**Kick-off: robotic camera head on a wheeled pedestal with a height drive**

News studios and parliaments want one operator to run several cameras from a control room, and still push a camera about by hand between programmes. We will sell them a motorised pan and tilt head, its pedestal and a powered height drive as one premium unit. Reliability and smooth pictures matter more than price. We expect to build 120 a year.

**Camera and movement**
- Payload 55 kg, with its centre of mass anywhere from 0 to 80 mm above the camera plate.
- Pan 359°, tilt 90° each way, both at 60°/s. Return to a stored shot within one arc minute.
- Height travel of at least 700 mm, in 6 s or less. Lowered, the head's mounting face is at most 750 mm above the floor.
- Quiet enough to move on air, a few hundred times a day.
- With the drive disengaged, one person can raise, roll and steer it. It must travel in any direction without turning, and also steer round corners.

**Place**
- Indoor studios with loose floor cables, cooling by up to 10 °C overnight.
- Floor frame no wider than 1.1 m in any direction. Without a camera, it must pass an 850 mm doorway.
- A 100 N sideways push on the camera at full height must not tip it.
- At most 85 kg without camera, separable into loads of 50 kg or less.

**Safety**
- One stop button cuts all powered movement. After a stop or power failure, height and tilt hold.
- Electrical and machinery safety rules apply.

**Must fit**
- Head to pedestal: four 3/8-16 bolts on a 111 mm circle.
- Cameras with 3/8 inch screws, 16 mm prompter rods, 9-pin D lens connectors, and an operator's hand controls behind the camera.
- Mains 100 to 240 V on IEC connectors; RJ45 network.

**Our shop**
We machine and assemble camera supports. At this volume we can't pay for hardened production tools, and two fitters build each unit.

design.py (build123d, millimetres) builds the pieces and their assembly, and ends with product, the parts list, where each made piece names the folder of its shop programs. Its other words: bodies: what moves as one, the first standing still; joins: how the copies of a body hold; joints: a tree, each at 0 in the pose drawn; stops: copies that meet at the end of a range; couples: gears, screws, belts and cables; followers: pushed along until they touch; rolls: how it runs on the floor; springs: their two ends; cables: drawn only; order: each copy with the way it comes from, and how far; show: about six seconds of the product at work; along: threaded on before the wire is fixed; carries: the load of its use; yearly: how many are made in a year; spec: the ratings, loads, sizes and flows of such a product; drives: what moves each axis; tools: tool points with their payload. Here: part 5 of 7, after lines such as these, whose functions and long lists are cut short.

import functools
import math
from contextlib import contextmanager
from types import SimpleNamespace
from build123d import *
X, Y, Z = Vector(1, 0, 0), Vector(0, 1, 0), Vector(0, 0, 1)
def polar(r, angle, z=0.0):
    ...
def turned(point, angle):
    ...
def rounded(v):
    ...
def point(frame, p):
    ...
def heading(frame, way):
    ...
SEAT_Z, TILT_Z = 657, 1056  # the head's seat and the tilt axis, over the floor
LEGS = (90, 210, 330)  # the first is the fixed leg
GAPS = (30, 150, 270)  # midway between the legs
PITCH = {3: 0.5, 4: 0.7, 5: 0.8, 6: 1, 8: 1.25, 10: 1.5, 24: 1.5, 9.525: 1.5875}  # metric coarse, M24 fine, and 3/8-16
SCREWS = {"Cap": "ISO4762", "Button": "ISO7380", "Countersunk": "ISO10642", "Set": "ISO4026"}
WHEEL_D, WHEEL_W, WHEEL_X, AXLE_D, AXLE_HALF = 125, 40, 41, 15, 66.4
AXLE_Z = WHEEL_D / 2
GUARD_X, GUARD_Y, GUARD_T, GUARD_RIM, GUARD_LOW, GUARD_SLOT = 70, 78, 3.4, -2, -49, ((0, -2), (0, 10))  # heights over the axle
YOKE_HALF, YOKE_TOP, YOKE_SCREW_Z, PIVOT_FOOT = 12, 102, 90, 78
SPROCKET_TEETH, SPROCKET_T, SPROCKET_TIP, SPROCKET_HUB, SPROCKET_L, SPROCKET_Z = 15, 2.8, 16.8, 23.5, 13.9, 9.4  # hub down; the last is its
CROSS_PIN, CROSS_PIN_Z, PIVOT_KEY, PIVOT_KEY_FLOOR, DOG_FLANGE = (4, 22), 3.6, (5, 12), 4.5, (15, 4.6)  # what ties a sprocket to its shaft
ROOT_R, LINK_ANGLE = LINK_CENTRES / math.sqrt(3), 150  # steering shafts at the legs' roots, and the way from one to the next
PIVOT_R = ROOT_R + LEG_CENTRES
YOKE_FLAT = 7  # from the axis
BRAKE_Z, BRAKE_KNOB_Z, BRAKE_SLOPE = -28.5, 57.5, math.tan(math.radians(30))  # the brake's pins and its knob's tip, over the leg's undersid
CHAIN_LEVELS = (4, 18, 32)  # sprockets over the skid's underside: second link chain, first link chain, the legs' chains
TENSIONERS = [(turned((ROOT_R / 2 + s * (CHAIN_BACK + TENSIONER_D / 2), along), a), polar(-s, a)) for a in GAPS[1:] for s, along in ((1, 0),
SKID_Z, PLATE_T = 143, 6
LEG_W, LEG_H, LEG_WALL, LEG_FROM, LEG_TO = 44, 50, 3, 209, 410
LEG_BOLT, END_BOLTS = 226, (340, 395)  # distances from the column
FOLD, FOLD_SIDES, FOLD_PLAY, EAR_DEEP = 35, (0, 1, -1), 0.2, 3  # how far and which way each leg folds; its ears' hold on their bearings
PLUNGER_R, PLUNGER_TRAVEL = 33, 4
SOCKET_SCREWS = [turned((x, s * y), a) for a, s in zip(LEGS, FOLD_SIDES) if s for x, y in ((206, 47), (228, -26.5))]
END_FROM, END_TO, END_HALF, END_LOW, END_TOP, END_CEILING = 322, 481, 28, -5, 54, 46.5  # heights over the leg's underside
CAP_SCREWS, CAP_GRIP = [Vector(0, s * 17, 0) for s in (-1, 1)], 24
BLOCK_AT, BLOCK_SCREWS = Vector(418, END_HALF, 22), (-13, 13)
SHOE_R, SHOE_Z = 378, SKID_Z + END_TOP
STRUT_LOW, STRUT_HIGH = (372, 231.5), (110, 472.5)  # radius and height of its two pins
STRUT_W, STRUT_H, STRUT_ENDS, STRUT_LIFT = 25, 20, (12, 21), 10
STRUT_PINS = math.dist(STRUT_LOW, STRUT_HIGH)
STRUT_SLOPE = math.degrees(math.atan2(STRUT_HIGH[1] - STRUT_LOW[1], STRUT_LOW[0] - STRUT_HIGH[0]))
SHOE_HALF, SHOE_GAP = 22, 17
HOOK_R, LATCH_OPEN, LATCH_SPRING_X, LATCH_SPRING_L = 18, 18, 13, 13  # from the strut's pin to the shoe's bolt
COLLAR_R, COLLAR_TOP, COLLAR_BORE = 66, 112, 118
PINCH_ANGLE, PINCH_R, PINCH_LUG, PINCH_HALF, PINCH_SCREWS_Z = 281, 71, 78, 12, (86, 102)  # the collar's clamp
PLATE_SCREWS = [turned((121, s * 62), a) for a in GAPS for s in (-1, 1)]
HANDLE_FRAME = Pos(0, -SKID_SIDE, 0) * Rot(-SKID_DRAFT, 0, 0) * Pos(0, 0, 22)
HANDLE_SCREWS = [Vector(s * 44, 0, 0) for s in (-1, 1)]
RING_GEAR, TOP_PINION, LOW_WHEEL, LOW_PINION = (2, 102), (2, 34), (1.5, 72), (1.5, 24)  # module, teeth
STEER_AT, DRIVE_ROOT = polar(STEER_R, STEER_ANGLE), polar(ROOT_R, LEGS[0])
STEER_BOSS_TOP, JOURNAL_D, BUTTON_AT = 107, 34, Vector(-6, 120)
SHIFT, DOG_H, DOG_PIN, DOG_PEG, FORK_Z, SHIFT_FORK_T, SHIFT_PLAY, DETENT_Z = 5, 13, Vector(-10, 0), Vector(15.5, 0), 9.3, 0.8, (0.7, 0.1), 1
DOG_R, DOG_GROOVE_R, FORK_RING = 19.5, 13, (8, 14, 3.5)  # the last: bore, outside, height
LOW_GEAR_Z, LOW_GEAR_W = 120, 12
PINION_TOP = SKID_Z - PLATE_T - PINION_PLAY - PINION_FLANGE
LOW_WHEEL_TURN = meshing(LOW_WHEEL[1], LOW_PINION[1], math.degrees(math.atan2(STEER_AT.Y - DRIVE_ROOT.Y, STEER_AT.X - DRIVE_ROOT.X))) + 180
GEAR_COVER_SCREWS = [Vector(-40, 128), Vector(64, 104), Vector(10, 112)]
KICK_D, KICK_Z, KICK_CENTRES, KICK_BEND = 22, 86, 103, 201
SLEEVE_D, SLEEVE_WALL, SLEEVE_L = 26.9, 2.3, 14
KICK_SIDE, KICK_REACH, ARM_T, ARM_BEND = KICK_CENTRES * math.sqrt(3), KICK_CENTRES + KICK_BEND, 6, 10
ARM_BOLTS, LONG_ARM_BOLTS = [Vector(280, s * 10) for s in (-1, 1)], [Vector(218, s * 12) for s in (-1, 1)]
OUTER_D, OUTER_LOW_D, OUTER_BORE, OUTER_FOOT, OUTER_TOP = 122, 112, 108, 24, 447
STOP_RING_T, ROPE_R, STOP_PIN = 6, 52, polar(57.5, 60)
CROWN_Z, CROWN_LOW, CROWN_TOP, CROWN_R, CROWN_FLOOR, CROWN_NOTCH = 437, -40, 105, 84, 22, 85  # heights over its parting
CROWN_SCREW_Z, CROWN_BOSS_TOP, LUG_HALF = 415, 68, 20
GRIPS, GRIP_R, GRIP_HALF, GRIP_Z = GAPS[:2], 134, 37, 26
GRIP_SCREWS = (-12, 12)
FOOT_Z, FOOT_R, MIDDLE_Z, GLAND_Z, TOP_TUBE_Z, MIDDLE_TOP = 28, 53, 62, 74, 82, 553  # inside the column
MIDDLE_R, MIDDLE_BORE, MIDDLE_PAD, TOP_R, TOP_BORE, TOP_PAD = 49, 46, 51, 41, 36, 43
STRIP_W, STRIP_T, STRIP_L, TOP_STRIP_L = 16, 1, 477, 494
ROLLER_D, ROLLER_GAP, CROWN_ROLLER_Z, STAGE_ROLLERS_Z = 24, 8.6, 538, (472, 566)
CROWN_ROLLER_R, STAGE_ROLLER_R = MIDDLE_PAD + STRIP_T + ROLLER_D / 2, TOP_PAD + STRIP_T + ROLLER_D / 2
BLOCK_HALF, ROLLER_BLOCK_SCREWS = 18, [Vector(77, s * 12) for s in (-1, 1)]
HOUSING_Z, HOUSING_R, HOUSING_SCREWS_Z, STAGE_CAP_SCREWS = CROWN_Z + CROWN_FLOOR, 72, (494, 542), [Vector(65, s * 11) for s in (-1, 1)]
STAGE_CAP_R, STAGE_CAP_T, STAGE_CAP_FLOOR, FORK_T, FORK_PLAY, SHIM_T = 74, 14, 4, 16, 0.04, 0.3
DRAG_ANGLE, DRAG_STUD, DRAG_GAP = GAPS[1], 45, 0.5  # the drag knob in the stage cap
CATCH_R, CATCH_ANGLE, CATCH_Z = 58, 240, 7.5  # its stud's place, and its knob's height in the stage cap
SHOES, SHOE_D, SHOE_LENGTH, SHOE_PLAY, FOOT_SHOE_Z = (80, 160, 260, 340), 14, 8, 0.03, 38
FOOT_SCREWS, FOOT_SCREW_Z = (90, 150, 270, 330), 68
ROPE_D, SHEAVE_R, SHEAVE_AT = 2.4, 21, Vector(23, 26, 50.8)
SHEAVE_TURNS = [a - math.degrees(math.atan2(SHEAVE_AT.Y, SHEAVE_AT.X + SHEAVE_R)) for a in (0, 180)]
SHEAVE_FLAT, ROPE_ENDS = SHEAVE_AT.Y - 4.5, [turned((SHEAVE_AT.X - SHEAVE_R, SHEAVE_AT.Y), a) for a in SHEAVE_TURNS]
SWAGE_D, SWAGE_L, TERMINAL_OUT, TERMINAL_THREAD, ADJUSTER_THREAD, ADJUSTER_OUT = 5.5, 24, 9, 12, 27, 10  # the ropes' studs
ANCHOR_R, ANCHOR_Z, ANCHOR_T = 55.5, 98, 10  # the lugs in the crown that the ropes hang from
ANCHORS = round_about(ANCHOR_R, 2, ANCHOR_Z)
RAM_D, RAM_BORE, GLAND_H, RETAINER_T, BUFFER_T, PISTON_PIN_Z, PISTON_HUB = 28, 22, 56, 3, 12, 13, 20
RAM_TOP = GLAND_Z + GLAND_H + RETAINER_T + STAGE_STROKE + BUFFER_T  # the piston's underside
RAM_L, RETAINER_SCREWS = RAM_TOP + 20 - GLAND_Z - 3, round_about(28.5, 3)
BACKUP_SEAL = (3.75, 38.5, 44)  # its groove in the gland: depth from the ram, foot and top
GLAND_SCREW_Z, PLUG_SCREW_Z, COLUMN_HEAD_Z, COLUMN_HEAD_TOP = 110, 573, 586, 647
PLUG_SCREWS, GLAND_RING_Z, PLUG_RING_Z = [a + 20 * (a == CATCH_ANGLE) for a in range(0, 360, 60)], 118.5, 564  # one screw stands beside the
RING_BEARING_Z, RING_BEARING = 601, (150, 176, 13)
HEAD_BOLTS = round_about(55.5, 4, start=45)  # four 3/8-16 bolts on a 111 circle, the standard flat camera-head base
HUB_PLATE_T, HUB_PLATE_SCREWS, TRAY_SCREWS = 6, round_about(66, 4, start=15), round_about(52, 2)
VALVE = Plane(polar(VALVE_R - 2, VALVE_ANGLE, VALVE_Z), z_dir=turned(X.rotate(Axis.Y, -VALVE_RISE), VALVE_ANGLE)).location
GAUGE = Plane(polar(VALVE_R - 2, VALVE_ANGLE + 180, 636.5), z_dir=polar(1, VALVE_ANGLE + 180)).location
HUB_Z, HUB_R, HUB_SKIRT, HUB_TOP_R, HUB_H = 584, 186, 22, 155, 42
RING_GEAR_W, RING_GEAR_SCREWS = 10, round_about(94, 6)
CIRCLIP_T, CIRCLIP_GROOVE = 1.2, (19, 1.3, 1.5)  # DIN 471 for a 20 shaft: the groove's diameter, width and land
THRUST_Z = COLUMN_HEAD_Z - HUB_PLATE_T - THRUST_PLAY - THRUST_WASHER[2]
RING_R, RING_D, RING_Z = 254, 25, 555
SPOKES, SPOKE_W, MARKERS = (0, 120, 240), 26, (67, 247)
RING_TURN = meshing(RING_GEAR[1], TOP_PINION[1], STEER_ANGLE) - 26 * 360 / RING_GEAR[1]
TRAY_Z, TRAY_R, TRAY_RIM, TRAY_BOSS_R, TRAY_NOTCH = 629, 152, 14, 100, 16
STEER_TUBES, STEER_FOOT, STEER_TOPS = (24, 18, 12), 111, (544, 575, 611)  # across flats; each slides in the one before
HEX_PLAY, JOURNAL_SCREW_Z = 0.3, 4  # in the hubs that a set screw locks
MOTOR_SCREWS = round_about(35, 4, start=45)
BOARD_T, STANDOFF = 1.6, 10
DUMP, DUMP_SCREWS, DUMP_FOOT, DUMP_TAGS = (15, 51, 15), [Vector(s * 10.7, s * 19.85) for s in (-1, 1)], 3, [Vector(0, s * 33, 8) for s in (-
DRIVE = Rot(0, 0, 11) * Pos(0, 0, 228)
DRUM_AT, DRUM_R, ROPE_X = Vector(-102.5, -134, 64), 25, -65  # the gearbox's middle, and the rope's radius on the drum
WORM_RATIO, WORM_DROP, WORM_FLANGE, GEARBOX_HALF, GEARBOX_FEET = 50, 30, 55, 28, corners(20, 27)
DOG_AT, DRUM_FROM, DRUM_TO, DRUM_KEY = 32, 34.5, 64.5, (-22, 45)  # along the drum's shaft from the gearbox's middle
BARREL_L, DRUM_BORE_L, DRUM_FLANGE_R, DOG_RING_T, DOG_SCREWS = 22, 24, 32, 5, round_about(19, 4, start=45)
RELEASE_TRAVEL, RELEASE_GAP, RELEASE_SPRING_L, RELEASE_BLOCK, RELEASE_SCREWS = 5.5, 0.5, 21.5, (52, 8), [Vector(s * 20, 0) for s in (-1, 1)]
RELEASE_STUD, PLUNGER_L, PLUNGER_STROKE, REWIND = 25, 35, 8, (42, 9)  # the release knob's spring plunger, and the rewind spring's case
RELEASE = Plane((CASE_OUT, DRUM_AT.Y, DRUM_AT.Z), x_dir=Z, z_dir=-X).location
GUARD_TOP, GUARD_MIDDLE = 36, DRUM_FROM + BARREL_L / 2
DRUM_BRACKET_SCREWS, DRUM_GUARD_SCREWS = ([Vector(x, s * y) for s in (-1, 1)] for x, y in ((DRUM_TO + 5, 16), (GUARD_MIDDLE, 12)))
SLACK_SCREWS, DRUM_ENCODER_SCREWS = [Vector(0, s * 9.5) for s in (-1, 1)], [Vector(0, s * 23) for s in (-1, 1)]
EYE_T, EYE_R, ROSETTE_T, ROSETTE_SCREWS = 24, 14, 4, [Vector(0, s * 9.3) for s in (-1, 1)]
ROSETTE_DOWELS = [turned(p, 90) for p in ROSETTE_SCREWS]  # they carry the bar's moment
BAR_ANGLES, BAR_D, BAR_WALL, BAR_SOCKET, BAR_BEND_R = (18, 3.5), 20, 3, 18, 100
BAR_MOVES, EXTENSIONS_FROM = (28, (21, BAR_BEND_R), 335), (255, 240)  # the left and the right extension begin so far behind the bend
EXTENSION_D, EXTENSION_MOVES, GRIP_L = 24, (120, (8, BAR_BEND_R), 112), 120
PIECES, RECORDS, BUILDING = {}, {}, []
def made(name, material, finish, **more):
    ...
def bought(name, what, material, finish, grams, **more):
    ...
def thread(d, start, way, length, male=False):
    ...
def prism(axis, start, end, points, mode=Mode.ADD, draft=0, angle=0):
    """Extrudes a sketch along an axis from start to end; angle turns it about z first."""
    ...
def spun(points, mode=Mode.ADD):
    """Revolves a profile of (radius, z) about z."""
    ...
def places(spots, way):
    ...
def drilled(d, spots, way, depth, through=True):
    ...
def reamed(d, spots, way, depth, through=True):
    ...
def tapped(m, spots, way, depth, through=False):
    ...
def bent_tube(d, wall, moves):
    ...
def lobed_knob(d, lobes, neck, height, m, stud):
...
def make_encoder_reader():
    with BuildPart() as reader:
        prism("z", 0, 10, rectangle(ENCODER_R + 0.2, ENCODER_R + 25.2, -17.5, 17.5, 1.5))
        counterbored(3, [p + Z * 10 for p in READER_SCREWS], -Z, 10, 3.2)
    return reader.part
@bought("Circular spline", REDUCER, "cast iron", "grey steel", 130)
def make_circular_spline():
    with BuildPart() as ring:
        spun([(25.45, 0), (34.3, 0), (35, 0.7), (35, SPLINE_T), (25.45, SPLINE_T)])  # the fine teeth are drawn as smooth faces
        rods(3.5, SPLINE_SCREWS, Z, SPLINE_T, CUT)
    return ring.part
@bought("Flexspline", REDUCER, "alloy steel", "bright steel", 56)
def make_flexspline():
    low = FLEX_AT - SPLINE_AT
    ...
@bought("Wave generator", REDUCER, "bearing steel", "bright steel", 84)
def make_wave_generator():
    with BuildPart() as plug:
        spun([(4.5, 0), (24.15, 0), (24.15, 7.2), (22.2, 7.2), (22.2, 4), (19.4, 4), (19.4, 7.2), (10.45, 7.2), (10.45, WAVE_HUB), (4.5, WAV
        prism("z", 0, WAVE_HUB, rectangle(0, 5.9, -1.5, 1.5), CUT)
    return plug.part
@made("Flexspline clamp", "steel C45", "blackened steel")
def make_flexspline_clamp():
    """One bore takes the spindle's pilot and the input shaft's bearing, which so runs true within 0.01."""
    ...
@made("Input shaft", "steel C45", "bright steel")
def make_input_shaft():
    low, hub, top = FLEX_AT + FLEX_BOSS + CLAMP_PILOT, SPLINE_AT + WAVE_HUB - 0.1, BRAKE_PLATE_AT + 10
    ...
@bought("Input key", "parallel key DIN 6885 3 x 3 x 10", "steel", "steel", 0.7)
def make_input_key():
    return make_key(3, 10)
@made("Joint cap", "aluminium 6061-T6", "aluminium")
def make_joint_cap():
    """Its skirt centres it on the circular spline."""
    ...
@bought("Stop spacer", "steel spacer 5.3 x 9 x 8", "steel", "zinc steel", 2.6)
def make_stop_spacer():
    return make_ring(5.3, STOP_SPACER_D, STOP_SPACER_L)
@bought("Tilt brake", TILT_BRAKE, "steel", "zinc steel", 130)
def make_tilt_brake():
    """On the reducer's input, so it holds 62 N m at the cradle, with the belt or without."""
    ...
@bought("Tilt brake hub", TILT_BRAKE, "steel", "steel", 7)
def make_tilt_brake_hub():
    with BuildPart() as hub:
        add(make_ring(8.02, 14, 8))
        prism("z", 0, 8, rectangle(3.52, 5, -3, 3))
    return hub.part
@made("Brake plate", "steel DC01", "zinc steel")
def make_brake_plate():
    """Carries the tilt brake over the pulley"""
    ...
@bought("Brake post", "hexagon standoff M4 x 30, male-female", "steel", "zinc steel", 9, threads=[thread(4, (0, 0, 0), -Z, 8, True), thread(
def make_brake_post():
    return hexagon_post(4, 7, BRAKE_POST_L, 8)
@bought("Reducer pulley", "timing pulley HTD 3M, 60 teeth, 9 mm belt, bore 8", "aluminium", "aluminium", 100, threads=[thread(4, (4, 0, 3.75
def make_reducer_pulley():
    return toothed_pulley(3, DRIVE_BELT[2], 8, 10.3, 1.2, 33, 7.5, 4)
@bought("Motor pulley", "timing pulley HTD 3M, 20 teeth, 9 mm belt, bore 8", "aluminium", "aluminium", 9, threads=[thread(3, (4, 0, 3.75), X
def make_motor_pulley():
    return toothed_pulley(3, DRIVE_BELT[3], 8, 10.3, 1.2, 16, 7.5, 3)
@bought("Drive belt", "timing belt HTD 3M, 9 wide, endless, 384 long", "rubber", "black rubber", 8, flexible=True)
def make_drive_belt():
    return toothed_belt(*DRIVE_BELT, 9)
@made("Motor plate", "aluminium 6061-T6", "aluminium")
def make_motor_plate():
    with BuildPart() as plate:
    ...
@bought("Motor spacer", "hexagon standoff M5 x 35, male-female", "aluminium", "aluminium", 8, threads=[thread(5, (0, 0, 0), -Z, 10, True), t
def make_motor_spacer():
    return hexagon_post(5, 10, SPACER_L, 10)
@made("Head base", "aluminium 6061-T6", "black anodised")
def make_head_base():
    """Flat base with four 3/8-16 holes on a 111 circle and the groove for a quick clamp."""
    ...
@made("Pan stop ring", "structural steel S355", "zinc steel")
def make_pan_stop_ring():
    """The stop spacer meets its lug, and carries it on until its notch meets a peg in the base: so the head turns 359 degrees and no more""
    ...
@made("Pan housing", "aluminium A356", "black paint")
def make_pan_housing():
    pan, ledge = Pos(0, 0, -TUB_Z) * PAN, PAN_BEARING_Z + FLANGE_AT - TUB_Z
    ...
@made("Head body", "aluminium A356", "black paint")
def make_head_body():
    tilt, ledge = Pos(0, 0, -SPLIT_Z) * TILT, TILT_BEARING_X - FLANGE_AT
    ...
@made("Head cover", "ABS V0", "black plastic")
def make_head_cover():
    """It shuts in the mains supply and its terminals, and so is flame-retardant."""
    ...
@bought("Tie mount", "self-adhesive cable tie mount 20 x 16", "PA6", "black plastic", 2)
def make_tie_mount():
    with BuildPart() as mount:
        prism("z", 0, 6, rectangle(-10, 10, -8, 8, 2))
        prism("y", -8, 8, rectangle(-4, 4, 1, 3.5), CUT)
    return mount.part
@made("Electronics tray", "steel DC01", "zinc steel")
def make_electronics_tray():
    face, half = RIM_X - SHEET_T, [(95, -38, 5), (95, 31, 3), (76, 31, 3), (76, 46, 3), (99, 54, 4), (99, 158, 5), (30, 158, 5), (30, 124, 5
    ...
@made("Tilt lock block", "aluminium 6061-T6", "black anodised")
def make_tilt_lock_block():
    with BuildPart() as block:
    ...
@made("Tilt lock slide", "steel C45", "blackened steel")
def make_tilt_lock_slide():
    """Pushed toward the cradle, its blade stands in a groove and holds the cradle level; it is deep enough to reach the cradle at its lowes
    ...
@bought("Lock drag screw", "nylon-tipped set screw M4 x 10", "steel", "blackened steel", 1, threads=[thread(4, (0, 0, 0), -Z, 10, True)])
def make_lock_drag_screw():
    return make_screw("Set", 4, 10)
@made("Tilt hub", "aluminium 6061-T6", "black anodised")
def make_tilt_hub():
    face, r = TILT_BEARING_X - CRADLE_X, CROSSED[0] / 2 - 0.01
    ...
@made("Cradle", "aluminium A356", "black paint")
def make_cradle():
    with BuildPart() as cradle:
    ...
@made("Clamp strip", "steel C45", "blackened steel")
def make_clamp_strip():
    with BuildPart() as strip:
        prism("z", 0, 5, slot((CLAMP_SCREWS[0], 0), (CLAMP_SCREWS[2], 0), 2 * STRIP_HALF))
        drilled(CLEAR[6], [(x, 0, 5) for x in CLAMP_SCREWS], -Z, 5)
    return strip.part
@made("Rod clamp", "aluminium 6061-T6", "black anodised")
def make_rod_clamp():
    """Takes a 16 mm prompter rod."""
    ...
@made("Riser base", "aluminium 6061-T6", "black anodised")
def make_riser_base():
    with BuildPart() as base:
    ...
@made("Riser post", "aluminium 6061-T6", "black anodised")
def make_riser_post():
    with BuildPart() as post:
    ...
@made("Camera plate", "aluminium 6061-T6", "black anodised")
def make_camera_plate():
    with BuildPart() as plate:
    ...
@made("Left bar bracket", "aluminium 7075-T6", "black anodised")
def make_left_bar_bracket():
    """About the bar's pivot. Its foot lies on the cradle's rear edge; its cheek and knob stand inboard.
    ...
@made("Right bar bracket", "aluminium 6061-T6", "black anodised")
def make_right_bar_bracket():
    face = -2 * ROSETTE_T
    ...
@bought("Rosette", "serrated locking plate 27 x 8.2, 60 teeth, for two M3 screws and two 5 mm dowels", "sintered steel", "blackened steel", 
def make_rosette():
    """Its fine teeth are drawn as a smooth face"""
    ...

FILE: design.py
def bar_eye(threaded):
    with BuildPart() as eye:
        prism("z", 0, EYE_T, [(-EYE_R, -EYE_R, EYE_R), (42, -EYE_R, 2), (42, EYE_R, 2), (-EYE_R, EYE_R, EYE_R)])
        if threaded:
            tapped(8, [(0, 0, 0)], Z, EYE_T, True)
        else:
            reamed(8.1, [(0, 0, EYE_T)], -Z, EYE_T)
        tapped(3, ROSETTE_SCREWS, Z, 7.5)
        reamed(5, ROSETTE_DOWELS, Z, 7.5, False)
        drilled(BAR_D + 0.1, [(42, 0, EYE_T / 2)], -X, 42 - BAR_SOCKET, False)
    return eye.part


@made("Bar eye", "aluminium 6061-T6", "black anodised")
def make_bar_eye():
    return bar_eye(False)


@made("Left bar eye", "aluminium 6061-T6", "black anodised")
def make_left_bar_eye():
    """The knob draws it against the bracket from inboard."""
    return bar_eye(True)


@bought("Left bar knob", "fluted knob 36, stud M8 x 35", "PA6", "black plastic", 30, threads=[thread(8, (0, 0, -15), -Z, 20, True)])
def make_left_bar_knob():
    return lobed_knob(36, 6, 24, 18, 8, 35)


@bought("Bar knob", "wing knob 40, stud M8 x 45", "PA6", "black plastic", 36, threads=[thread(8, (0, 0, -20), -Z, 25, True)])
def make_bar_knob():
    return wing_knob(40, 26, 24, 8, 45)


@made("Pan bar", "aluminium 6061-T6", "black anodised")
def make_pan_bar():
    return bent_tube(BAR_D, BAR_WALL, BAR_MOVES)


@made("Bar extension", "aluminium 6061-T6", "black anodised")
def make_bar_extension():
    with BuildPart() as tube:
        add(bent_tube(EXTENSION_D, 1.9, EXTENSION_MOVES))
        drilled(5.5, [(15, 0, EXTENSION_D / 2)], -Z, EXTENSION_D)
    return tube.part


@made("Bar collar", "aluminium 6061-T6", "black anodised")
def make_bar_collar():
    with BuildPart() as collar:
        spun([(10.2, -3), (15, -3), (16.5, -1.5), (16.5, 28.5), (15, 30), (EXTENSION_D / 2 + 0.04, 30), (EXTENSION_D / 2 + 0.04, 0), (10.2, 0)])
        tapped(5, [(16.5, 0, 15)], -X, 4.8, True)
    return collar.part


@bought("Collar knob", "wing knob 28, stud M5 x 10", "PA6", "black plastic", 8, threads=[thread(5, (0, 0, 0), -Z, 10, True)])
def make_collar_knob():
    return wing_knob(28, 13, 18, 5, 10)


@bought("Bar grip", "foam grip 34 x 120, closed end, for 24 mm tube", "foam", "#2c2c2e rubber", 22)
def make_bar_grip():
    with BuildPart() as grip:
        spun([(EXTENSION_D / 2, 0), (17, 0, 4), (17, GRIP_L, 9), (0, GRIP_L), (0, EXTENSION_MOVES[2]), (EXTENSION_D / 2, EXTENSION_MOVES[2])])
    return grip.part


# ---------------------------------------------------------------- putting together
PLACES, BODIES, JOINS, GROUPS, STEPS, TYRES = {}, {"skid": []}, [], [], [[]], []
HERE = Location()


def copy_of(name, place, body):
    PLACES.setdefault(name, []).append(place)
    BODIES.setdefault(body, []).append(f"{name}-{len(PLACES[name])}")
    return BODIES[body][-1]


def fit(name, where, body, way=Z, travel=60, joined=None, how="press", **more):
    """Puts a copy at each place, coming from way (in the piece's own axes). Gives the copy's name, or a list of them."""
    copies, steps = [], {}
    for place in where if isinstance(where, list) else [where]:
        copies.append(copy_of(name, place, body))
        steps.setdefault(tuple(rounded(heading(place, way))), []).append(copies[-1])
        if joined:
            JOINS.append([copies[-1], joined, how])
    STEPS[-1] += [{"put": put, **(more or {"from": list(side), "travel": travel})} for side, put in steps.items()]
    return copies if isinstance(where, list) else copies[0]


def unit(parts, place, way=Z, travel=60):
    """Puts the parts of one bought unit, (name, body), in one step."""
    copies = [copy_of(name, place, body) for name, body in parts]
    STEPS[-1].append({"put": copies, "from": rounded(heading(place, way)), "travel": travel})
    return copies


@contextmanager
def aside(name, way=Z, travel=60, **more):
    """What is fitted inside is built aside, then brought in as one."""
    STEPS.append([])
    yield
    GROUPS.append({"group": name, "steps": STEPS.pop()})
    STEPS[-1].append({"put": ["@" + name], **({} if "path" in more else {"from": rounded(way), "travel": travel}), **more})

def screws(kind, m, length, spots, way, body, frame=HERE, sunk=0, travel=None):
    """Drives a screw along way at each spot, its head sunk so deep. Set screws, and all screws in joints and drives, get thread locker."""
    name = f"{kind} screw M{m}x{length}"
    PIECES[name] = {"bought": f"{SCREWS[kind]} M{m}x{length}", "finish": "blackened steel"}
    return fit(name, [frame * p for p in places([Vector(s) + way * sunk for s in spots], -way)], body, Z, travel or length + sunk + 2)


def dowels(d, length, spots, way, body, frame, into):
    name = f"Dowel {d}x{length}"
    PIECES[name] = {"bought": f"ISO2338 {d}x{length}"}
    return fit(name, [frame * p for p in places(spots, way)], body, -Z, length + 2, into)


def bearing(code, place, inner, outer, way=Z, travel=20):
    for ring in ("inner", "outer"):
        PIECES[f"Bearing {code} {ring} ring"] = {"bought": f"BEARING {code}"}
    return unit([(f"Bearing {code} inner ring", inner), (f"Bearing {code} outer ring", outer)], place, way, travel)


def pressed(*pairs):
    JOINS.extend([a, b, "press"] for a, b in pairs)


def retained(ring, shaft):
    """Where no anvil reaches a seated bearing, the journal slides in, wet with anaerobic retainer of a grade that can be undone."""
    JOINS.append([ring, shaft, "glue"])


JOINTS, COUPLES, STOPS, FOLLOWERS, SPRINGS = [], [], [], [], []


def joint(name, kind, on, frame, at=(0, 0, 0), axis=Z, moves=None, **more):
    JOINTS.append({"name": name, "type": kind, "on": on, "moves": moves or name, "at": rounded(point(frame, at)), "axis": rounded(heading(frame, axis)), **more})


def couple(follows, drive, between=None, **more):
    COUPLES.append({"follows": follows, "drive": drive, **({"between": between} if between else {}), **more})


def stop(name, at, *between):
    STOPS.append({"joint": name, "at": at, "between": list(between)})


def spring(name, place, length, foot, head, way=Z, travel=30):
    """A coil spring along z, seated on the body foot and pressing on the body head."""
    SPRINGS.append({"copy": fit(name, place, head, way, travel), "from": [foot, rounded(place.position)], "to": [head, rounded(point(place, Z * length))]})


def wheel_unit(n, pivot):
    """Yoke, axle, twin wheels and guard of pivot n."""
    body, hub = f"pivot {n}", Pos(pivot.position.X, pivot.position.Y, AXLE_Z)
    with aside(f"wheel unit {n}", -Z, 40):
        fit("Yoke", hub, body)
        fit("Axle", hub * Rot(0, 90, 0), body, Z, 80)
        screws("Set", 6, 8, [(0, -AXLE_D / 2 - 7.985, 0)], Y, body, hub)
        for s, side in ((-1, "left"), (1, "right")):
            place = hub * Rot(0, 90 * s, 0) * Pos(0, 0, WHEEL_X)
            TYRES.append([f"{side} wheel {n}", unit([("Wheel", f"{side} wheel {n}"), ("Wheel bearings", body)], place, Z, 60)[0]])
            joint(f"{side} wheel {n}", "hinge", body, hub, (s * WHEEL_X, 0, 0), X)
        fit("Cable guard", hub, body, -Z, 90)
        for s in (-1, 1):
            fit("Guard knob", hub * Rot(0, 90 * s, 0) * Pos(0, 0, GUARD_X) * Rot(0, 0, 45 + 45 * s), body, Z, 22)
    screws("Set", 6, 8, [(0, -YOKE_FLAT - 8, YOKE_SCREW_Z - AXLE_Z)], Y, body, hub)


def leg(n, frame):
    """Leg n with its end, pivot, shoe and wheels; a folding leg has its root shaft too. Gives that shaft, and the sprockets by their level."""
    body, pivot, root, fixed = f"pivot {n}", frame * Pos(PIVOT_R, 0, 0), frame * Pos(ROOT_R, 0, 0), n == 1
    own, root_shaft, sprockets = "skid" if fixed else f"leg {n}", None, {}
    with aside(f"leg {n}", -Z, 70):
        end = fit("Fixed leg end" if fixed else "Leg end", pivot, own)
        top = bearing("6901", pivot * Pos(0, 0, END_CEILING), body, own, -Z, 60)
        if fixed:
            fit("Leg", frame * Pos(LEG_FROM, 0, 0), own, -Z, 60)
        else:
            fit("Folding leg", root, own, -Z, 60)
            turns = {2: 0, 1: 180, 0: 0} if n == 2 else {2: 0, 0: 180}  # how each sprocket is pinned, by its level
            for level, turn in turns.items():  # each lies loose in its chain when the shaft goes through
                sprockets[level] = fit("Root sprocket", root * Pos(0, 0, CHAIN_LEVELS[level]) * Rot(0, 0, turn), f"root shaft {n}", path=[rounded(heading(frame, -X) * 70)])
            root_shaft = fit("Root shaft", root, f"root shaft {n}", -Z, 60)
            dowels(*CROSS_PIN, [(-CROSS_PIN[1] / 2, 0, CHAIN_LEVELS[level] + CROSS_PIN_Z) for level in turns], X, f"root shaft {n}", root, root_shaft)
        fit("Leg spacer", [frame * Pos(r, 0, 0) for r in (*END_BOLTS, LEG_BOLT)[:2 + fixed]], own, -Z, 55)
        with aside(f"pivot {n}", -Z, 60):
            shaft = fit("Wheel pivot", Pos(pivot.position), body)
            with aside(f"end plate {n}", Z, 60):
                plate = fit("Leg end plate", pivot, own)
                low = bearing("6802", pivot * Pos(0, 0, END_LOW), body, own)
            place = Pos(pivot.position + Z * CHAIN_LEVELS[2]) * Rot(0, 0, -90)
            fit("Pivot key", place * Plane((PIVOT_KEY_FLOOR, 0, (SPROCKET_L - PIVOT_KEY[1]) / 2), x_dir=Z, z_dir=X).location, body, Z, 10, shaft)
            sprockets["pivot"] = fit("Pivot sprocket", place, body, Z, 50)
            screws("Set", 4, 4, [(-11.49, 0, CROSS_PIN_Z)], X, body, place)
        retained(top[0], shaft)
        pressed((top[1], end), (low[0], shaft), (low[1], plate))  # the leg's chain goes in with the sprocket, and is drawn through the leg
        fit("Strut shoe", frame * Pos(SHOE_R, 0, END_TOP), own)
        screws("Cap", 6, 70, [(r, 0, END_LOW) for r in END_BOLTS], Z, own, frame)
        if fixed:
            block = frame * Plane(BLOCK_AT, x_dir=X, z_dir=Y).location
            fit("Knob block", block, own)
            screws("Cap", 4, 20, [(x, 0, 26) for x in BLOCK_SCREWS], -Z, own, block, 11)
            fit("Leg knob", block * Pos(0, 0, 26), own)
        else:
            brake = Pos(pivot.position + Z * BRAKE_Z)
            fit("Brake pin", [brake * Rot(0, 90 * s, 0) for s in (-1, 1)], body, Z, 14)
            fit("Brake rod", brake, body, Z, 120)
        wheel_unit(n, pivot)
    joint(body, "hinge", own, pivot)
    return root_shaft, sprockets


def changeover(root):
    """The driven root shaft with the dog clutch that changes between crab and steer. Gives the shaft, and the sprockets by their level."""
    button, collar_at = Pos(BUTTON_AT + Z * SKID_Z), root * Pos(0, 0, SHIFT)
    with aside("root shaft 1", -Z, 60):
        shaft = fit("Driven root shaft", root, "root shaft 1")
        free = fit("Free sprocket", root * Pos(0, 0, CHAIN_LEVELS[1]), "free sprocket", Z, 50)
        place = root * Pos(0, 0, CHAIN_LEVELS[2])
        driven = fit("Dog sprocket", place, "root shaft 1", Z, 50)
        dowels(*CROSS_PIN, [(0, CROSS_PIN[1] / 2, CROSS_PIN_Z)], -Y, "root shaft 1", place, shaft)
    with aside("changeover", -Z, 130):
        rod = fit("Shift rod", button, "steering mode")
        fork = fit("Shift fork", Plane(root.position + Z * FORK_Z, x_dir=BUTTON_AT - DRIVE_ROOT).location, "steering mode", -Z, 25)
        fit("Fork ring", button * Pos(0, 0, FORK_Z - FORK_RING[2]), "steering mode", -Z, 20, rod)
        collar = fit("Dog collar", collar_at, "dog", path=[rounded((DRIVE_ROOT - BUTTON_AT).normalized() * 30)])
        pin = dowels(4, 30, [DOG_PIN + Z * 0.5], Z, "dog", collar_at, collar)[0]
    knob = fit("Steering button", button * Pos(0, 0, STEER_BOSS_TOP + SHIFT), "steering mode", Z, 20, rod, "glue")
    detent = button * Plane((-5.34, 0, DETENT_Z), z_dir=X).location
    ball = unit([("Detent body", "skid"), ("Detent ball", "detent")], detent, -Z, 18)[1]
    joint("free sprocket", "hinge", "skid", root)
    joint("steering mode", "slide", "skid", button, Z * DETENT_Z, -Z, range=[0, SHIFT], holds_by=[ball, rod])
    joint("dog", "slide", "free sprocket", collar_at, axis=-Z, range=[0, SHIFT])
    joint("detent", "slide", "skid", detent, axis=-Z, range=[0, 1])
    couple("free sprocket", "root shaft 1", [pin, driven], ratio=1)  # in crab, as drawn
    FOLLOWERS.extend([{"joint": "dog", "between": [collar, fork], "pushed": True}, {"joint": "detent", "between": [ball, rod], "toward": -1}])
    stop("steering mode", SHIFT, knob, "Skid-1")
    stop("dog", 0, collar, free)
    stop("dog", SHIFT, collar, "Skid plate-1")
    return shaft, {1: free, 2: driven}


def skid():
    """The skid with its legs, wheels, chains and kick bar. It is built upside down."""
    base = Pos(0, 0, SKID_Z)
    frames = [base * Rot(0, 0, a) for a in LEGS]
    casting = fit("Skid", base, "skid")
    fit("Skid handle", base * HANDLE_FRAME, "skid", -Y)
    screws("Cap", 5, 16, [p - Y * 34 for p in HANDLE_SCREWS], Y, "skid", base * HANDLE_FRAME, 26)
    shafts, sprockets = [], {}
    for n, (frame, side) in enumerate(zip(frames, FOLD_SIDES), 1):
        root, body = frame * Pos(ROOT_R, 0, 0), f"root shaft {n}"
        top = bearing("6901" if side else "6801", root * Pos(0, 0, pocket_height(side) - EAR_DEEP * abs(side)), body, "skid", -Z, 60)
        shaft, sprockets[n] = (None, {}) if side else changeover(root)
        own_shaft, more = leg(n, frame)
        sprockets[n].update(more)
        shafts.append(shaft or own_shaft)
        retained(top[0], shafts[-1])
        pressed((top[1], casting))
        joint(body, "hinge", "skid", root)
        chain = fit("Leg chain", root * Pos(0, 0, CHAIN_LEVELS[2] + SPROCKET_Z), f"leg {n}" if side else "skid", in_place="threaded")
        couple(f"pivot {n}", body, [sprockets[n]["pivot"], sprockets[n][2]], belt=chain)
    for n, level, driver in ((1, 1, "free sprocket"), (2, 0, "root shaft 2")):  # the link chains come in with the folding legs' sprockets
        chain = fit("Link chain", frames[n - 1] * Pos(ROOT_R, 0, CHAIN_LEVELS[level] + SPROCKET_Z) * Rot(0, 0, LINK_ANGLE), "skid", in_place="threaded")
        couple(f"root shaft {n + 1}", driver, [sprockets[n + 1][level], sprockets[n][level]], belt=chain)
    with aside("skid plate", -Z, 40):
        plate = fit("Skid plate", base, "skid")
        for n, (frame, side) in enumerate(zip(frames, FOLD_SIDES), 1):
            low = bearing("6901" if side else "6801", frame * Pos(ROOT_R, 0, EAR_DEEP - 6 if side else -5), f"root shaft {n}", "skid")
            retained(low[0], shafts[n - 1])
            pressed((low[1], plate))
        dowels(4, 10, [DOG_PEG + Vector(ROOT_R, 0, 4)], -Z, "skid", frames[0], plate)
        fit("Chain tensioner", [base * Pos(p) for p, way in TENSIONERS], "skid", Z, 10)
        screws("Button", 6, 20, [p - Z * PLATE_T for p, way in TENSIONERS], Z, "skid", base)
    screws("Button", 5, 16, [p - Z * PLATE_T for p in PLATE_SCREWS], Z, "skid", base)
    screws("Button", 4, 16, [p - Z * PLATE_T for p in SOCKET_SCREWS], Z, "skid", base)
    screws("Button", 6, 65, [polar(LEG_BOLT, LEGS[0], -PLATE_T)], Z, "skid", base)
    stop("steering mode", 0, screws("Button", 5, 8, [BUTTON_AT - Z * PLATE_T], Z, "steering mode", base)[0], plate)
    for n, (a, side) in enumerate(zip(LEGS, FOLD_SIDES), 1):
        if side:  # folded, the skid is 690 wide
            place = base * Pos(plunger_place(a, side) - Z * PLATE_T) * Rot(180, 0, 0)
            pin = unit([("Leg plunger body", "skid"), ("Leg plunger pin", f"plunger {n}")], place, Z, 14)[1]
            joint(f"plunger {n}", "slide", "skid", place, range=[0, PLUNGER_TRAVEL])
            joint(f"fold {n}", "hinge", "skid", frames[n - 1], X * ROOT_R, Z * side, f"leg {n}", range=[0, FOLD], holds_by=[pin, f"Folding leg-{n - 1}"],
                  after={f"latch {n}": LATCH_OPEN, f"strut {n}": STRUT_LIFT, f"plunger {n}": PLUNGER_TRAVEL})
    fit("Rivet nut", [frames[0] * Pos(p) for p in ARM_BOLTS], "skid", -Z, 14, "Leg-1", "crimp")
    with aside("kick bar", -Z, 150):
        front = Vector(0, -KICK_CENTRES / 2 - KICK_BEND, KICK_Z)
        bar = fit("Kick bar", Pos(front + X * 0.25), "skid")
        fit("Kick bar sleeve", Plane(front - X * SLEEVE_L / 2, z_dir=X).location, "skid", joined=bar, how="weld", along=bar)
        for name, a, way in zip(("Short kick bar arm", "Kick bar arm", "Kick bar arm"), LEGS, (Z, -X, -X)):
            fit(name, Rot(0, 0, a) * Pos(KICK_REACH, 0, KICK_Z), "skid", way, 20, bar, "weld")  # TIG
    screws("Button", 6, 16, [p - Z * ARM_T for p in ARM_BOLTS], Z, "skid", frames[0])
    screws("Button", 6, 12, [turned(p, a) - Z * (PLATE_T + ARM_T) for a in LEGS[1:] for p in LONG_ARM_BOLTS], Z, "skid", base)


def radial(r, angle, z):
    """A place on the column with z pointing outward and x up."""
    return Plane(polar(r, angle, z), x_dir=Z, z_dir=polar(1, angle)).location


def roller(name, angle, r, z, body, holder, stage, strip):
    """A guide roller on its pin; it is turned by the strip that it runs on."""
    place = Plane(polar(r, angle, z), x_dir=polar(1, angle), z_dir=polar(1, angle + 90)).location
    outer, inner = unit([("Roller", name), ("Roller inner ring", body)], place, -X, 30)
    pin = dowels(8, 36, [(0, 0, BLOCK_HALF)], -Z, body, place, holder)[0]
    pressed((inner, pin))
    joint(name, "hinge", body, place)
    couple(name, stage, [outer, strip], friction=True)


def ram_and_top_tube():
    """The gas ram on the middle stage's foot, inside the top tube."""
    ram, piston_at = fit("Ram", Pos(0, 0, GLAND_Z + 3), "middle stage"), Pos(0, 0, RAM_TOP)
    fit("Ram foot", Pos(0, 0, GLAND_Z), "middle stage", -Z, 30, ram, "glue")  # screwed home, wet with anaerobic retainer, which locks and seals the thread
    piston = fit("Ram stop", piston_at, "middle stage", Z, 30)
    pressed((dowels(6, 2 * PISTON_HUB, [(0, PISTON_HUB, PISTON_PIN_Z)], -Y, "middle stage", piston_at, piston)[0], ram))
    fit("Piston band", piston_at * Pos(0, 0, 1.5), "middle stage", in_place="wound")
    fit("Ram buffer", piston_at * Pos(0, 0, -BUFFER_T), "middle stage", -Z, 460, piston, "glue")
    with aside("gland", -Z, 65):
        gland = fit("Gland", Pos(0, 0, GLAND_Z), "top stage")
        fit("Backup seal", Pos(0, 0, GLAND_Z + BACKUP_SEAL[1]), "top stage", Z, 20, gland)
        fit("Rod seal", Pos(0, 0, GLAND_Z + GLAND_H - 7.5), "top stage", Z, 10, gland)
        fit("Seal retainer", Pos(0, 0, GLAND_Z + GLAND_H), "top stage", Z, 10)
        screws("Countersunk", 3, 8, [p + Z * (GLAND_Z + GLAND_H + RETAINER_T) for p in RETAINER_SCREWS], -Z, "top stage", sunk=0.1)
        fit("O-ring", Pos(0, 0, GLAND_RING_Z), "top stage", Z, 20, gland)
        fit("Rope terminal", [Pos(p + Z * GLAND_Z) * Rot(0, 0, a) for p, a in zip(ROPE_ENDS, SHEAVE_TURNS)], "top stage", -Z, 30)
    with aside("top tube", Z, 480):
        tube = fit("Top tube", Pos(0, 0, TOP_TUBE_Z), "top stage")
        fit("Top track strip", [radial(TOP_PAD, a, TOP_TUBE_Z) for a in LEGS], "top stage", Z, 5, tube, "glue")
    for a in PLUG_SCREWS:
        screws("Button", 6, 12, [polar(TOP_R, a, GLAND_SCREW_Z)], polar(-1, a), "top stage")
    with aside("stage foot", -Z, 30):
        foot = fit("Stage foot", Pos(0, 0, FOOT_Z), "middle stage")
        fit("Guide shoe", [radial(OUTER_BORE / 2 - SHOE_PLAY - SHOE_LENGTH, a, FOOT_SHOE_Z) for a in SHOES], "middle stage", Z, 10, foot)
        for n, a in enumerate(SHEAVE_TURNS, 1):
            place, body = Rot(0, 0, a) * Plane(SHEAVE_AT, x_dir=X, z_dir=Y).location, f"sheave {n}"
            pin = dowels(12, 28, [Z * 4.5], -Z, "middle stage", place, foot)[0]
            with aside(body, heading(place, Z), 30):
                sheave = fit("Sheave", place, body)
                rings = bearing("6001", place * Pos(0, 0, -4), "middle stage", body)
            pressed((rings[0], pin), (rings[1], sheave))
            joint(body, "hinge", "middle stage", place)
    screws("Cap", 8, 40, [(0, 0, FOOT_Z + 22)], Z, "middle stage", travel=65)


def steering_head():
    """Column head, hub plate, steering ring with its gears, and the weight tray."""
    head = fit("Column head", Pos(0, 0, COLUMN_HEAD_Z), "top stage")
    fit("O-ring", Pos(0, 0, PLUG_RING_Z), "top stage", -Z, 12, head)
    plate = fit("Hub plate", Pos(0, 0, COLUMN_HEAD_Z), "top stage", -Z, 40)
    screws("Button", 5, 16, [p + Z * (COLUMN_HEAD_Z - HUB_PLATE_T) for p in HUB_PLATE_SCREWS], Z, "top stage")
    fit("Safety catch stud", Pos(polar(CATCH_R, CATCH_ANGLE, COLUMN_HEAD_Z)) * Rot(180, 0, 0), "top stage", Z, 20)
    gear_z = RING_BEARING_Z - RING_GEAR_W
    rings = bearing("6804", Pos(STEER_AT + Z * (gear_z - 9.5)), "steering rod", "top stage")
    pinion = fit("Top steering pinion", Pos(STEER_AT + Z * gear_z), "steering rod")
    pressed((rings[0], pinion), (rings[1], plate))
    fit("Thrust washer", Pos(STEER_AT + Z * THRUST_Z), "steering rod", -Z, 10)
    fit("Circlip", Pos(STEER_AT + Z * (THRUST_Z - CIRCLIP_T)), "steering rod", -Z, 10, pinion, "snap")
    fit("Steering rod", Pos(STEER_AT + Z * STEER_FOOT), "steering rod", -Z, 40)
    screws("Set", 5, 6, [STEER_AT + Vector(0, STEER_TUBES[2] / 2 + 6, gear_z + 15)], -Y, "steering rod")
    turn = Rot(0, 0, RING_TURN)
    with aside("steering ring", Z, 100):
        hub = fit("Steering hub", turn * Pos(0, 0, HUB_Z), "steering ring")
        spokes = fit("Spoke", [turn * Rot(0, 0, a) * Pos(RING_R, 0, RING_Z) for a in SPOKES], "steering ring", X + Z, 40, hub, "weld")  # TIG
        ring = fit("Steering ring", turn * Pos(0, 0, RING_Z), "steering ring", -Z, 40)
        JOINS.extend([spoke, ring, "weld"] for spoke in spokes)
        fit("Ring marker", [turn * Rot(0, 0, a - 3.5) * Pos(0, 0, RING_Z) for a in MARKERS], "steering ring", joined=ring, how="glue", in_place="wound")
        rings = unit([("Steering bearing inner ring", "top stage"), ("Steering bearing outer ring", "steering ring")], Pos(0, 0, RING_BEARING_Z), -Z, 70)
        gear = fit("Steering ring gear", turn * Pos(0, 0, gear_z), "steering ring", -Z, 70)
        screws("Countersunk", 4, 16, [p + Z * gear_z for p in RING_GEAR_SCREWS], Z, "steering ring", turn)
    JOINS.extend([[rings[0], head, "glue"], [rings[1], hub, "glue"]])  # anaerobic retainer
    couple("steering rod", "steering", [pinion, gear], ratio=-RING_GEAR[1] / TOP_PINION[1])
    fit("Pressure gauge", GAUGE, "top stage", path=[rounded(heading(GAUGE, Z) * 9), [0, 0, 30]])
    fit("Weight tray", Pos(0, 0, TRAY_Z), "top stage")
    screws("Countersunk", 5, 20, [p + Z * SEAT_Z for p in TRAY_SCREWS], -Z, "top stage")
    fit("Fill valve", VALVE, "top stage", Z, 60)
    fit("Head bolt", [Plane(p + Z * (COLUMN_HEAD_Z - HUB_PLATE_T), z_dir=-Z).location for p in HEAD_BOLTS], "top stage", Z, 90)  # turned up into the head with the column raised


def steering_tube(which, k, travel):
    body = f"{which.lower()} steering tube"
    with aside(body, -Z, travel):
        tube = fit(f"{which} steering tube", Pos(STEER_AT + Z * STEER_FOOT), body)
        fit(f"{which} steering bush", Pos(STEER_AT + Z * STEER_TOPS[k]), body, Z, 35, tube, "glue")


def column():
    """The three nested tubes with their guides, crown and steering head."""
    middle = fit("Middle tube", Pos(0, 0, MIDDLE_Z), "middle stage")
    strips = fit("Track strip", [radial(MIDDLE_PAD, a, MIDDLE_TOP - STRIP_L) for a in GAPS], "middle stage", Z, 5, middle, "glue")
    for n, a in enumerate(LEGS, 1):
        for z in HOUSING_SCREWS_Z:
            fit("Roller shim", radial(MIDDLE_PAD, a, z), "middle stage", Z, 5, middle, "glue")  # self-adhesive
        with aside(f"roller housing {n}", polar(1, a), 20):
            housing = fit("Stage roller housing", Rot(0, 0, a) * Pos(0, 0, HOUSING_Z), "middle stage")
            roller(f"lower stage roller {n}", a, STAGE_ROLLER_R, STAGE_ROLLERS_Z[0], "middle stage", housing, "height", f"Top track strip-{n}")
        screws("Cap", 4, 20, [polar(HOUSING_R, a, z) for z in HOUSING_SCREWS_Z], polar(-1, a), "middle stage", sunk=5.5)
    with aside("crown", -Z, 500):
        crown = fit("Crown", Pos(0, 0, CROWN_Z), "skid")
        for n, a in enumerate(GAPS, 1):
            frame = Rot(0, 0, a) * Pos(0, 0, CROWN_Z + CROWN_NOTCH)
            with aside(f"roller block {n}", Z, 40):
                block = fit("Crown roller block", frame, "skid")
                roller(f"crown roller {n}", a, CROWN_ROLLER_R, CROWN_ROLLER_Z, "skid", block, "lower stage", strips[n - 1])
            screws("Cap", 5, 30, [p + Z * 30 for p in ROLLER_BLOCK_SCREWS], -Z, "skid", frame, 8)
        for a in GRIPS:
            frame = Rot(0, 0, a) * Pos(GRIP_R, 0, CROWN_Z + GRIP_Z)
            fit("Crown grip", frame, "skid", X, 30)
            for s in (-1, 1):
                screws("Cap", 5, 20, [(0, s * 51, z) for z in GRIP_SCREWS], Y * -s, "skid", frame, 6)
        fit("Crown journal", Pos(STEER_AT + Z * (CROWN_Z + CROWN_BOSS_TOP)), "outer steering tube", Z, 20)
        for p in ANCHORS:
            anchor = Pos(p + Z * CROWN_Z)
            fit("Rope adjuster", anchor, "skid", path=[[0, 0, -ANCHOR_T - ADJUSTER_OUT - 2], rounded(Vector(-p.X / 2, 0))])
            for z in (0, 2.7):
                fit("Thin nut M5", anchor * Pos(0, 0, z) * Rot(0, 0, 30), "skid", Z, 12)
    fit("Stop ring", Pos(0, 0, OUTER_TOP), "skid", -Z, 400)
    with aside("ram and top tube", -Z, 540):
        ram_and_top_tube()
    for a in FOOT_SCREWS:
        screws("Countersunk", 4, 12, [polar(MIDDLE_PAD, a, FOOT_SCREW_Z)], polar(-1, a), "middle stage", sunk=0.1)
    with aside("outer tube", -Z, 430):
        outer = fit("Outer tube", Pos(0, 0, SKID_Z + COLLAR_TOP), "skid")
        dowels(3, 10, [STOP_PIN + Z * (OUTER_TOP + 4)], -Z, "skid", HERE, outer)
    fit("Column end cap", Pos(0, 0, OUTER_FOOT), "skid", -Z, 10, outer, "glue")
    for a in GAPS:
        screws("Cap", 6, 16, [polar(78, a, CROWN_SCREW_Z)], polar(-1, a), "skid", sunk=7)
    fit("Stage cap", Pos(0, 0, MIDDLE_TOP), "middle stage")
    for n, a in enumerate(LEGS, 1):
        frame = Rot(0, 0, a) * Pos(0, 0, MIDDLE_TOP + STAGE_CAP_FLOOR)
        with aside(f"guide fork {n}", Z, 35):
            guide = fit("Guide fork", frame, "middle stage")
            roller(f"upper stage roller {n}", a, STAGE_ROLLER_R, STAGE_ROLLERS_Z[1], "middle stage", guide, "height", f"Top track strip-{n}")
        screws("Cap", 5, 25, [p + Z * FORK_T for p in STAGE_CAP_SCREWS], -Z, "middle stage", frame, 5.5)
    place = radial(TOP_R + DRAG_GAP + DRAG_STUD, DRAG_ANGLE, MIDDLE_TOP + STAGE_CAP_T / 2)
    knob, home = fit("Drag knob", place, "drag", Z, 36), 360 * DRAG_GAP / PITCH[8]
    joint("drag", "screw", "middle stage", place, axis=-Z, pitch=PITCH[8], range=[-360 * (STAGE_CAP_R - TOP_R) / PITCH[8], home], comes_out=True, holds_by=[knob, "Top tube-1"])
    stop("drag", home, knob, "Top tube-1")
    fit("Safety catch knob", radial(CATCH_R + 23.5, CATCH_ANGLE, MIDDLE_TOP + CATCH_Z), "middle stage", Z, 18)
    over, under = MIDDLE_TOP + STAGE_CAP_T, MIDDLE_TOP - 0.2  # the middle stage carries its steering tube between journal and collar
    fit("Stage journal", Pos(STEER_AT + Z * over), "middle steering tube", Z, 20)
    fit("Steering collar", Pos(STEER_AT + Z * under), "middle steering tube", Y, 60)
    steering_tube("Middle", 1, 470)
    screws("Set", 4, 6, [STEER_AT + Vector(0, STEER_TUBES[1] / 2 + 6, z) for z in (over + JOURNAL_SCREW_Z, under - JOURNAL_SCREW_Z)], -Y, "middle steering tube")
    with aside("steering head", Z, 500):
        steering_head()
    for a in PLUG_SCREWS:
        screws("Button", 6, 12, [polar(TOP_R, a, PLUG_SCREW_Z)], polar(-1, a), "top stage", travel=70)
    return crown


def strut_frame(angle):
    """At a strut's upper pin, x down the strut."""
    return Rot(0, 0, angle) * Pos(STRUT_HIGH[0], 0, STRUT_HIGH[1]) * Rot(0, STRUT_SLOPE, 0)


def strut(n, angle, crown):
    """Strut n, hinged in the crown, with the latch on its lower pin."""
    body, latch, high = f"strut {n}", f"latch {n}", strut_frame(angle)
    low = high * Pos(STRUT_PINS, 0, 0)
    swing = {"at": rounded(high.position), "axis": rounded(heading(high, -Y)), "angle": STRUT_LIFT - 1}
    with aside(body, heading(high * Rot(0, -swing["angle"], 0), X), 70, turn=swing):
        tube = fit("Strut", high, body)
        spring("Latch spring", low * Pos(LATCH_SPRING_X, 0, STRUT_H / 2), LATCH_SPRING_L, body, latch, Z, 5)
        hook = fit("Strut latch", low, latch, Z, 50)
        dowels(8, 44, [(0, SHOE_HALF, 0)], -Y, body, low, tube)
    dowels(8, 40, [(0, LUG_HALF, 0)], -Y, "skid", high, crown)
    catch = low * Pos(0, 0, -HOOK_R)
    bolt = screws("Button", 6, 55, [(0, -SHOE_HALF, 0)], Y, f"leg {n}" if n > 1 else "skid", catch)[0]
    fit("Lock nut M6", catch * places([(0, SHOE_HALF, 0)], Y)[0], f"leg {n}" if n > 1 else "skid", Z, 14)
    joint(latch, "hinge", body, low, axis=Y, range=[0, LATCH_OPEN])
    joint(body, "hinge", "skid", high, axis=-Y, range=[0, STRUT_LIFT], after={latch: LATCH_OPEN}, holds_by=[hook, bolt])
    stop(latch, 0, hook, tube)
    stop(latch, LATCH_OPEN, hook, tube)


def leg_cap(n, angle):
    pivot, body = Rot(0, 0, angle) * Pos(PIVOT_R, 0, SKID_Z), f"leg {n}" if n > 1 else "skid"
    fit("Pivot cap" if n > 1 else "Tiller cap", pivot * Pos(0, 0, END_TOP), body, path=[[0, 0, 22], rounded(polar(60, angle))])
    screws("Cap", 4, 30, [p + Z * (END_TOP + CAP_GRIP) for p in CAP_SCREWS], -Z, body, pivot, travel=55)
    if n > 1:
        fit("Brake knob", pivot * Pos(0, 0, BRAKE_KNOB_Z), body)


def pedestal():
    """The column, with the height drive on it, goes into the skid; then struts and steering are connected."""
    skid()
    fit("Skid journal", Pos(STEER_AT + Z * (SKID_Z + STEER_BOSS_TOP)), "outer steering tube", Z, 20)
    with aside("column", Z, 260):
        crown = column()
        height_drive()
    screws("Cap", 5, 25, [(PINCH_R, PINCH_HALF, SKID_Z + z) for z in PINCH_SCREWS_Z], -Y, "skid", Rot(0, 0, PINCH_ANGLE))  # 2 N m
    JOINS.append(["Outer tube-1", "Skid-1", "clamp"])
    for n, a in enumerate(LEGS, 1):
        strut(n, a, crown)
        leg_cap(n, a)
    fit("Carrying strap", Rot(0, 0, LEGS[0]) * Pos(PIVOT_R, 0, SHOE_Z), "skid", joined="Tiller cap-1", how="tie", in_place="tied")
    steering_tube("Outer", 0, 450)
    journals = (SKID_Z + STEER_BOSS_TOP, CROWN_Z + CROWN_BOSS_TOP)
    screws("Set", 4, 8, [STEER_AT + Vector(0, STEER_TUBES[0] / 2 + 8, z + JOURNAL_SCREW_Z) for z in journals], -Y, "outer steering tube", travel=16)
    fit("Pinion journal", Pos(STEER_AT + Z * PINION_TOP), "outer steering tube", -Z, 35)
    pinion = fit("Lower steering pinion", Pos(STEER_AT + Z * LOW_GEAR_Z), "outer steering tube", -Z, 30)
    screws("Set", 4, 4, [STEER_AT + Vector(0, STEER_TUBES[0] / 2 + 4, LOW_GEAR_Z - 4.5)], -Y, "outer steering tube")
    place = Pos(DRIVE_ROOT + Z * LOW_GEAR_Z) * Rot(0, 0, LOW_WHEEL_TURN)
    wheel = fit("Lower steering wheel gear", place, "root shaft 1", -Z, 30)
    dowels(*CROSS_PIN, [(CROSS_PIN[1] / 2, 0, -5)], -X, "root shaft 1", place, "Driven root shaft-1")
    couple("root shaft 1", "outer steering tube", [wheel, pinion], ratio=-LOW_PINION[1] / LOW_WHEEL[1])
    fit("Gear cover", Pos(DRIVE_ROOT + Z * (SKID_Z - PLATE_T)), "skid", -Z, 30)
    screws("Button", 4, 10, [p + Z * (SKID_Z - PLATE_T - 5) for p in GEAR_COVER_SCREWS], Z, "skid")


def standoffs(boards, frame, sheet, body):
    """Clinches four standoffs for each board: (name, size, place on the sheet's far face)."""
    fit("Standoff", [frame * place * Pos(p) for name, size, place in boards for p in board_holes(size)], body, Z, 4, sheet)


def board(name, size, place, body):
    fit(name, place * Pos(0, 0, STANDOFF), body, Z, 8)
    screws("Button", 3, 6, [p + Z * (STANDOFF + BOARD_T) for p in board_holes(size)], -Z, body, place)


def dump_resistor(place, sheet, body):
    """Screwed with heat paste to a sheet, which cools it."""
    fit("Dump resistor", place, body, Z, 10)
    screws("Button", 3, int(DUMP_FOOT + sheet), [p + Z * DUMP_FOOT for p in DUMP_SCREWS], -Z, body, place)


def socket(parts, place, holes, flange, length, body, sheet=0, reach=4):
    """A panel connector, pushed in from outside and held by two M3 screws; behind a sheet they have nuts."""
    unit([(name, body) for name in parts], place, Z, 32)
    screws("Button", 3, length, [p + Z * flange for p in holes], -Z, body, place)
    if sheet:
        fit("Nut M3", [place * Pos(p - Z * sheet) * Rot(180, 0, math.degrees(math.atan2(p.X, p.Y))) for p in holes], body, Z, reach)


def with_nut(name, nut, place, sheet):
    fit(name, place, "skid", Z, 34)
    fit(nut, place * Pos(0, 0, -sheet - 3), "skid", -Z, 30)


def earth(place, sheet, body):
    """An earth stud through a sheet, which is left bare under the tag."""
    screws("Button", 4, 8, [(0, 0, -sheet)], Z, body, place)
    fit("Earth tag", place, body, Z, 8)
    fit("Nut M4", place * Pos(0, 0, 0.8), body, Z, 8)

def winch():
    """Motor, worm gearbox, clutch and rope drum, on the case's floor."""
    box = DRIVE * Pos(DRUM_AT)
    axis, motor = box * Plane((0, 0, 0), x_dir=Z, z_dir=X).location, box * Plane((0, WORM_FLANGE, -WORM_DROP), x_dir=X, z_dir=-Y).location
    with aside("winch", path=[rounded(heading(box, -X) * 7), [0, 0, 140]]):
        case, wheel, worm = unit([("Worm gearbox", "skid"), ("Worm wheel", "drum shaft"), ("Worm", "height motor")], box)
        stator, rotor = unit([("Height motor", "skid"), ("Height motor shaft", "height motor")], motor, -Z, 30)
        screws("Cap", 4, 16, [p - Z * 8 for p in MOTOR_SCREWS], Z, "skid", motor, travel=110)
        fit("Release post", [box * place for place in places(GEARBOX_POSTS, -X)], "skid", Z, 10)
        with aside("drum shaft", heading(box, X), 110):
            shaft = fit("Drum shaft", axis, "drum shaft")
            fit("Drum key", box * Pos(DRUM_KEY[0], 0, 4), "drum shaft", Z, 10, shaft)
            rod = fit("Release rod", axis, "clutch", Z, 130)
            pin = dowels(5, 26, [(0, 13, DOG_AT)], -Y, "clutch", axis, rod)[0]
            spring("Release spring", axis * Pos(0, 0, DRUM_FROM + DRUM_BORE_L) * Rot(180, 0, 0), RELEASE_SPRING_L, "drum", "clutch", -Z)
        with aside("rope drum", heading(box, X), 45):
            drum = fit("Rope drum", axis * Pos(0, 0, DRUM_FROM), "drum")
            screws("Set", 4, 5, [(DRUM_R + ROPE_D / 2 + 5, 0, (DRUM_FROM + BARREL_L + DRUM_TO - 1) / 2)], -X, "drum", axis)
            fit("Drum guard", box * Pos(GUARD_MIDDLE, 0, 0), "skid", -X, 30)
            dog = fit("Dog ring", axis * Pos(0, 0, DRUM_FROM - DOG_RING_T), "drum", -Z, 10)
            screws("Countersunk", 4, 12, [p + Z * (DRUM_FROM - DOG_RING_T) for p in DOG_SCREWS], Z, "drum", axis, 0.1)
        switch = box * Pos(GUARD_MIDDLE, 0, GUARD_TOP)
        fit("Slack rope switch", switch, "skid", Z, 10)
        screws("Cap", 3, 16, [p + Z * 10 for p in SLACK_SCREWS], -Z, "skid", switch)
        with aside("drum bracket", heading(box, X), 25):
            bracket = fit("Drum bracket", box * Pos(DRUM_TO, 0, 0), "skid")
            rings = bearing("6804", axis * Pos(0, 0, DRUM_TO), "drum", "skid", -Z)
        arbor = unit([("Rewind spring", "skid"), ("Rewind spring arbor", "drum")], axis * Pos(0, 0, DRUM_TO + 10), Z, 22)[1]
        encoder = axis * Pos(0, 0, DRUM_TO + 10 + REWIND[1])
        hub = unit([("Drum encoder", "skid"), ("Drum encoder hub", "drum")], encoder, Z, 15)[1]
        screws("Button", 3, 16, [p + Z for p in DRUM_ENCODER_SCREWS], -Z, "skid", encoder)
    pressed((rings[0], drum), (rings[1], bracket), (rotor, worm))  # the motor's shaft is a close fit in the worm, and drives it by its flat
    JOINS.extend([[hub, drum, "glue"], [arbor, drum, "glue"]])  # anaerobic retainer
    screws("Button", 5, 12, [p - Z * DRUM_AT.Z for p in GEARBOX_FEET + DRUM_BRACKET_SCREWS + DRUM_GUARD_SCREWS], Z, "skid", box)
    joint("drum", "hinge", "skid", axis, Z * DRUM_TO)
    joint("drum shaft", "hinge", "skid", axis)
    joint("clutch", "slide", "drum shaft", axis, Z * DOG_AT, range=[0, RELEASE_TRAVEL])
    joint("height motor", "hinge", "skid", motor)
    stop("clutch", 0, pin, shaft)
    stop("clutch", RELEASE_TRAVEL, pin, shaft)
    couple("drum", "height", ratio=round(2 * math.degrees(1 / DRUM_R), 3), cable=True)
    couple("drum shaft", "drum", [pin, dog], ratio=1)  # with the clutch in, as drawn
    couple("height motor", "drum shaft", [worm, wheel], ratio=WORM_RATIO, unit=True)
    return rod


def release(rod):
    """The knob that frees the drum. A nylon-tipped screw keeps it where it is put."""
    place, thick = DRIVE * RELEASE, RELEASE_BLOCK[1]
    block = fit("Release block", place, "skid", Z, 10)
    screws("Countersunk", 4, 20, [p + Z * thick for p in RELEASE_SCREWS], -Z, "skid", place, 0.1)
    neck = place * Pos(0, 0, RELEASE_LIFT)
    with aside("release knob", heading(neck, Z), 36):
        stud, tip = unit([("Release plunger", "release"), ("Release plunger pin", "release pin")], neck)
        knob = fit("Release knob", neck, "release", Z, 12)
    drag = fit("Lock drag screw", place * places([(0, -15, thick / 2)], -Y)[0], "skid", Z, 25)
    out, turns = (360 * run / PITCH[10] for run in (RELEASE_LIFT - thick - RELEASE_STUD - 0.5, RELEASE_TRAVEL + RELEASE_GAP))
    joint("release", "screw", "skid", place, axis=-Z, pitch=PITCH[10], range=[out, turns], comes_out=True, holds_by=[drag, stud])
    joint("release pin", "slide", "release", neck, Z * -RELEASE_STUD, range=[0, PLUNGER_STROKE])
    stop("release", turns, knob, block)
    FOLLOWERS.append({"joint": "clutch", "between": [rod, tip], "toward": -1})
